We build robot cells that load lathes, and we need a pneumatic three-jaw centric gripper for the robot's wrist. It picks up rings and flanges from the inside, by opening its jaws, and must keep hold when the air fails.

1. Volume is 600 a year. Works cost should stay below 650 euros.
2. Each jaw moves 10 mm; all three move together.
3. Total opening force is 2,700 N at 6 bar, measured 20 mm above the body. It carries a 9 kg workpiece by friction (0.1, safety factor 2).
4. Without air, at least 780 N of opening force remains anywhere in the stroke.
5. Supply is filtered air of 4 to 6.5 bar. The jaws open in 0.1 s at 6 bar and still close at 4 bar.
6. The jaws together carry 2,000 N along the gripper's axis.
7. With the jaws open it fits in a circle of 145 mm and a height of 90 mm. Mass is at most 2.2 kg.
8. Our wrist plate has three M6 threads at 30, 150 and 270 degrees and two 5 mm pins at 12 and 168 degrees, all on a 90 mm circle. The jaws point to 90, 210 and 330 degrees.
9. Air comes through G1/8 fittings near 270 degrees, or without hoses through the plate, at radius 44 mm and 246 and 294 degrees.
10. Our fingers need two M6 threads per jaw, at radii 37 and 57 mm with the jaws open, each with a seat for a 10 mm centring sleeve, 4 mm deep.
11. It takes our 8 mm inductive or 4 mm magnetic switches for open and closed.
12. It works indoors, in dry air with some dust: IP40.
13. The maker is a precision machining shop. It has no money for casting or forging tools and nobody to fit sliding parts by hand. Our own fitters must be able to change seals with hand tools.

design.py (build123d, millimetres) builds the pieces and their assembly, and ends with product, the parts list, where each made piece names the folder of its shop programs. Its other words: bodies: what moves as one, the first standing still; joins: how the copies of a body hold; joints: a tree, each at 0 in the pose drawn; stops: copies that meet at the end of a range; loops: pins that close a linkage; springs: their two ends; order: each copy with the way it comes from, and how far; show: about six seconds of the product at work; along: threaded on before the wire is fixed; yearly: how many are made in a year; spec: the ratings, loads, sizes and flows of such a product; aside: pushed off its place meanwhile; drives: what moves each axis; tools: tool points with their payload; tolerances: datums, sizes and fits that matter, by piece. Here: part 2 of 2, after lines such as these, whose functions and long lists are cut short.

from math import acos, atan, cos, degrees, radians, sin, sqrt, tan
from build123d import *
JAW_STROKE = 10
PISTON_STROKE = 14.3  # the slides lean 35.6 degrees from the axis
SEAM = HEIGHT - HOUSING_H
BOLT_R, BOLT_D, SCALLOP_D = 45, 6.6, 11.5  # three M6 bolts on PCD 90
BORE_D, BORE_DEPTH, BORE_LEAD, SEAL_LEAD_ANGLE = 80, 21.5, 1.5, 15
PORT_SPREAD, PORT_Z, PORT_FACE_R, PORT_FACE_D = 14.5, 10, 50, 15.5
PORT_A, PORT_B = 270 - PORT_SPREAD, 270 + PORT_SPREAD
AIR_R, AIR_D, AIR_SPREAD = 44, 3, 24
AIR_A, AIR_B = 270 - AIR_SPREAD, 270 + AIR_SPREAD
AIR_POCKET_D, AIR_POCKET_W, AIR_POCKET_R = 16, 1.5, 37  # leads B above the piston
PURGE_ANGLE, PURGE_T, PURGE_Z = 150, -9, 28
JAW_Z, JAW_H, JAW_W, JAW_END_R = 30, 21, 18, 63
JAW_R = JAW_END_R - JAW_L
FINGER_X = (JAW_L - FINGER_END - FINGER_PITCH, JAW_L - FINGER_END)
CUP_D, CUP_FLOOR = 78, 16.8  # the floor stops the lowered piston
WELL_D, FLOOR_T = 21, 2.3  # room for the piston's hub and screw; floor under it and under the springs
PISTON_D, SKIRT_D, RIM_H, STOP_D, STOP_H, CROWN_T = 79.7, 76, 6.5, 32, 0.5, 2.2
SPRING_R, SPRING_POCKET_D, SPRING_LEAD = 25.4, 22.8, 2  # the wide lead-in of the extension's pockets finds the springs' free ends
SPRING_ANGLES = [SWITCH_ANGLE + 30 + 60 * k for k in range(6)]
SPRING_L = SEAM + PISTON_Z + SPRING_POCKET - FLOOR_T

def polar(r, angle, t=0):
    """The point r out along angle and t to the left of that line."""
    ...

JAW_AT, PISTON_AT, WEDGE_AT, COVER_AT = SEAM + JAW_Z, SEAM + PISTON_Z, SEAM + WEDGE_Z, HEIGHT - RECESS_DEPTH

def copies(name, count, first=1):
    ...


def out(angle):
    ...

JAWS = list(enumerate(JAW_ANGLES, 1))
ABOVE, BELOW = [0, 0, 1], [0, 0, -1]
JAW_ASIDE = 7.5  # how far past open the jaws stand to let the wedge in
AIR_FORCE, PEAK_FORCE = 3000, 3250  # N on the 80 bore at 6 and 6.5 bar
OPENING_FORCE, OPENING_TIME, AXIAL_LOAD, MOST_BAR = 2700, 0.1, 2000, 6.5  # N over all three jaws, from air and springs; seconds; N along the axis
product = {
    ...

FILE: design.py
    "springs": [{"copy": f"{name}-{k}", "from": ["frame", [*polar(SPRING_R, a), FLOOR_T]], "to": ["piston", [*polar(SPRING_R, a), FLOOR_T + SPRING_L]]}
                for name in ("Spring", "Inner spring") for k, a in enumerate(SPRING_ANGLES, 1)],
    # Supply: filtered air, 4 to 6.5 bar, from the host's 5/2 valve. Port A feeds the room under the piston and opens; port B feeds the room above it and closes.
    # The gripper has no electrics of its own: optional switches and the stop circuit belong to the host.
    # Force and speed are those of opening, which grips; closing only lets go, has 2900 N less the springs, and takes twice as long
    "drives": [{"joint": "piston", "by": ["Housing-1", "Piston-1"], "rated": AIR_FORCE, "peak": PEAK_FORCE, "speed": PISTON_STROKE / OPENING_TIME}],
    # The workpiece hangs on the user's three fingers (1770 N of grip at friction 0.1 and safety 2); its load is put on the housing
    "tools": [{"on": "Housing-1", "at": [0, 0, JAW_AT + JAW_H], "payload_kg": 9}],
    "order": [
        {"put": ["Housing-1"]},
        {"put": ["Rod bush-1"], "from": ABOVE, "travel": 45},
        {"put": ["Rod seal-1"], "from": BELOW, "travel": 15},
        {"put": copies("Dowel", 2), "from": BELOW, "travel": 15},
        *(step for k, a in JAWS for step in (
            {"group": f"jaw {k}", "steps": [{"put": [f"Base jaw-{k}"]}, *({"put": [f"{name}-{k}"], "from": out(a), "travel": 30} for name in ("Switch cam", "Cam spindle", "Cam clamp screw"))]},
            {"put": [f"@jaw {k}"], "from": out(a), "travel": 50})),
        # The jaws stand further out, and the wedge sinks in its bush until its hooks rest on their lips, 3.5 above its place. Each jaw in turn is pushed in
        # against its hook; with the third the wedge drops, and draws all three in the last 2.5. This is listed as one move
        {"put": ["Wedge hook-1"], "from": ABOVE, "travel": 60, "aside": {f"{name}-{k}": [*polar(JAW_ASIDE, a), 0] for k, a in JAWS for name in ("Base jaw", "Switch cam", "Cam spindle", "Cam clamp screw")}},
        {"group": "piston", "steps": [{"put": ["Piston-1"]}, {"put": copies("Magnet", 3), "from": ABOVE, "travel": 15},
                                      {"put": ["Rod seal-2", "Piston seal-1"], "from": ABOVE, "travel": 30}]},
        {"put": ["@piston"], "from": BELOW, "travel": 30},
        {"put": ["Piston pin-1"], "from": BELOW, "travel": 15},
        {"put": ["Piston screw-1"], "from": BELOW, "travel": 25},
        # From here the gripper lies on its jaws: the gasket goes over the dowels, and the springs stand in the piston's deep pockets
        {"put": ["Gasket-1", *copies("Spring", 6), *copies("Inner spring", 6)], "from": BELOW, "travel": 50},
        # The extension is laid on the slack springs, 43 above its place; the draw screws take three threads there, guide it and pull it home, a few turns each in turn.
        {"put": ["Spring extension-1"], "from": BELOW, "travel": 45},
        {"put": copies("Draw screw", 3), "from": BELOW, "travel": 85},
        {"put": [*copies("Extension screw", 3), *copies("Port plug", 2)], "from": BELOW, "travel": 50},
        {"put": ["Port plug-3"], "from": out(PURGE_ANGLE), "travel": 10},
        {"put": ["Cover-1", "Label-1"], "from": ABOVE, "travel": 10},
        {"put": copies("Cover screw", 3), "from": ABOVE, "travel": 10},
        *(step for k, a in JAWS for step in ({"put": [f"Sensor bracket-{k}"], "from": out(a), "travel": 15}, {"put": copies("Bracket screw", 3, 3 * k - 2), "from": out(a), "travel": 20})),
    ],
    "show": [{"move": {"piston": -PISTON_STROKE}, "seconds": 1.5}, {"move": {"piston": -PISTON_STROKE / 3}, "seconds": 1}, {"move": {"piston": -PISTON_STROKE}, "seconds": 1},
             {"move": {"piston": 0}, "seconds": 0.8}, {"move": {"piston": -PISTON_STROKE}, "seconds": 0.9}, {"move": {"piston": 0}, "seconds": 0.8}],
    # The piston seal slides on the coated bore (ISO 3601-2)
    "tolerances": {"Housing": {"features": [{"at": [0, BORE_D / 2, BORE_DEPTH / 2], "size": "JS9", "ra": 0.4}]}},
    "spec": {
        "size": [None, None, JAW_AT + JAW_H], "grams": 2060, "ip": 40,
        "mates": [["Housing-1", "G1/8"], ["Spring extension-1", f"PCD {2 * BOLT_R}"], ["Spring extension-1", "M5"], *([f"Base jaw-{k}", "M6"] for k, _ in JAWS)],
        "work": [{"drive": "piston", "by": "fluid", "out": "jaw 1", "travel": JAW_STROKE, "newtons": OPENING_FORCE / 3, "rated": AIR_FORCE}],
        "loads": [{"in": "Housing-1", "bar": MOST_BAR}, {"in": "Spring extension-1", "bar": MOST_BAR},
                  *({"on": f"Base jaw-{k}", "newtons": AXIAL_LOAD / 3, "way": ABOVE, "at": [*polar(JAW_R + FINGER_X[0], a), JAW_AT + JAW_H]} for k, a in JAWS),
                  *({"joint": f"jaw {k}", "newtons": OPENING_FORCE / 3} for k, _ in JAWS)],
        "flows": [{"of": "air", "bar": 6, "in": [*polar(PORT_FACE_R - 2, PORT_A), SEAM + PORT_Z], "out": [*polar(SPRING_R, SPRING_ANGLES[0]), CUP_FLOOR], "bore": AIR_D - 0.5},
                  {"of": "air", "bar": 6, "in": [*polar(PORT_FACE_R - 2, PORT_B), SEAM + PORT_Z], "out": [*polar(AIR_POCKET_R, AIR_B), SEAM + BORE_DEPTH - STOP_H / 2], "bore": AIR_D - 0.5}],
    },
}
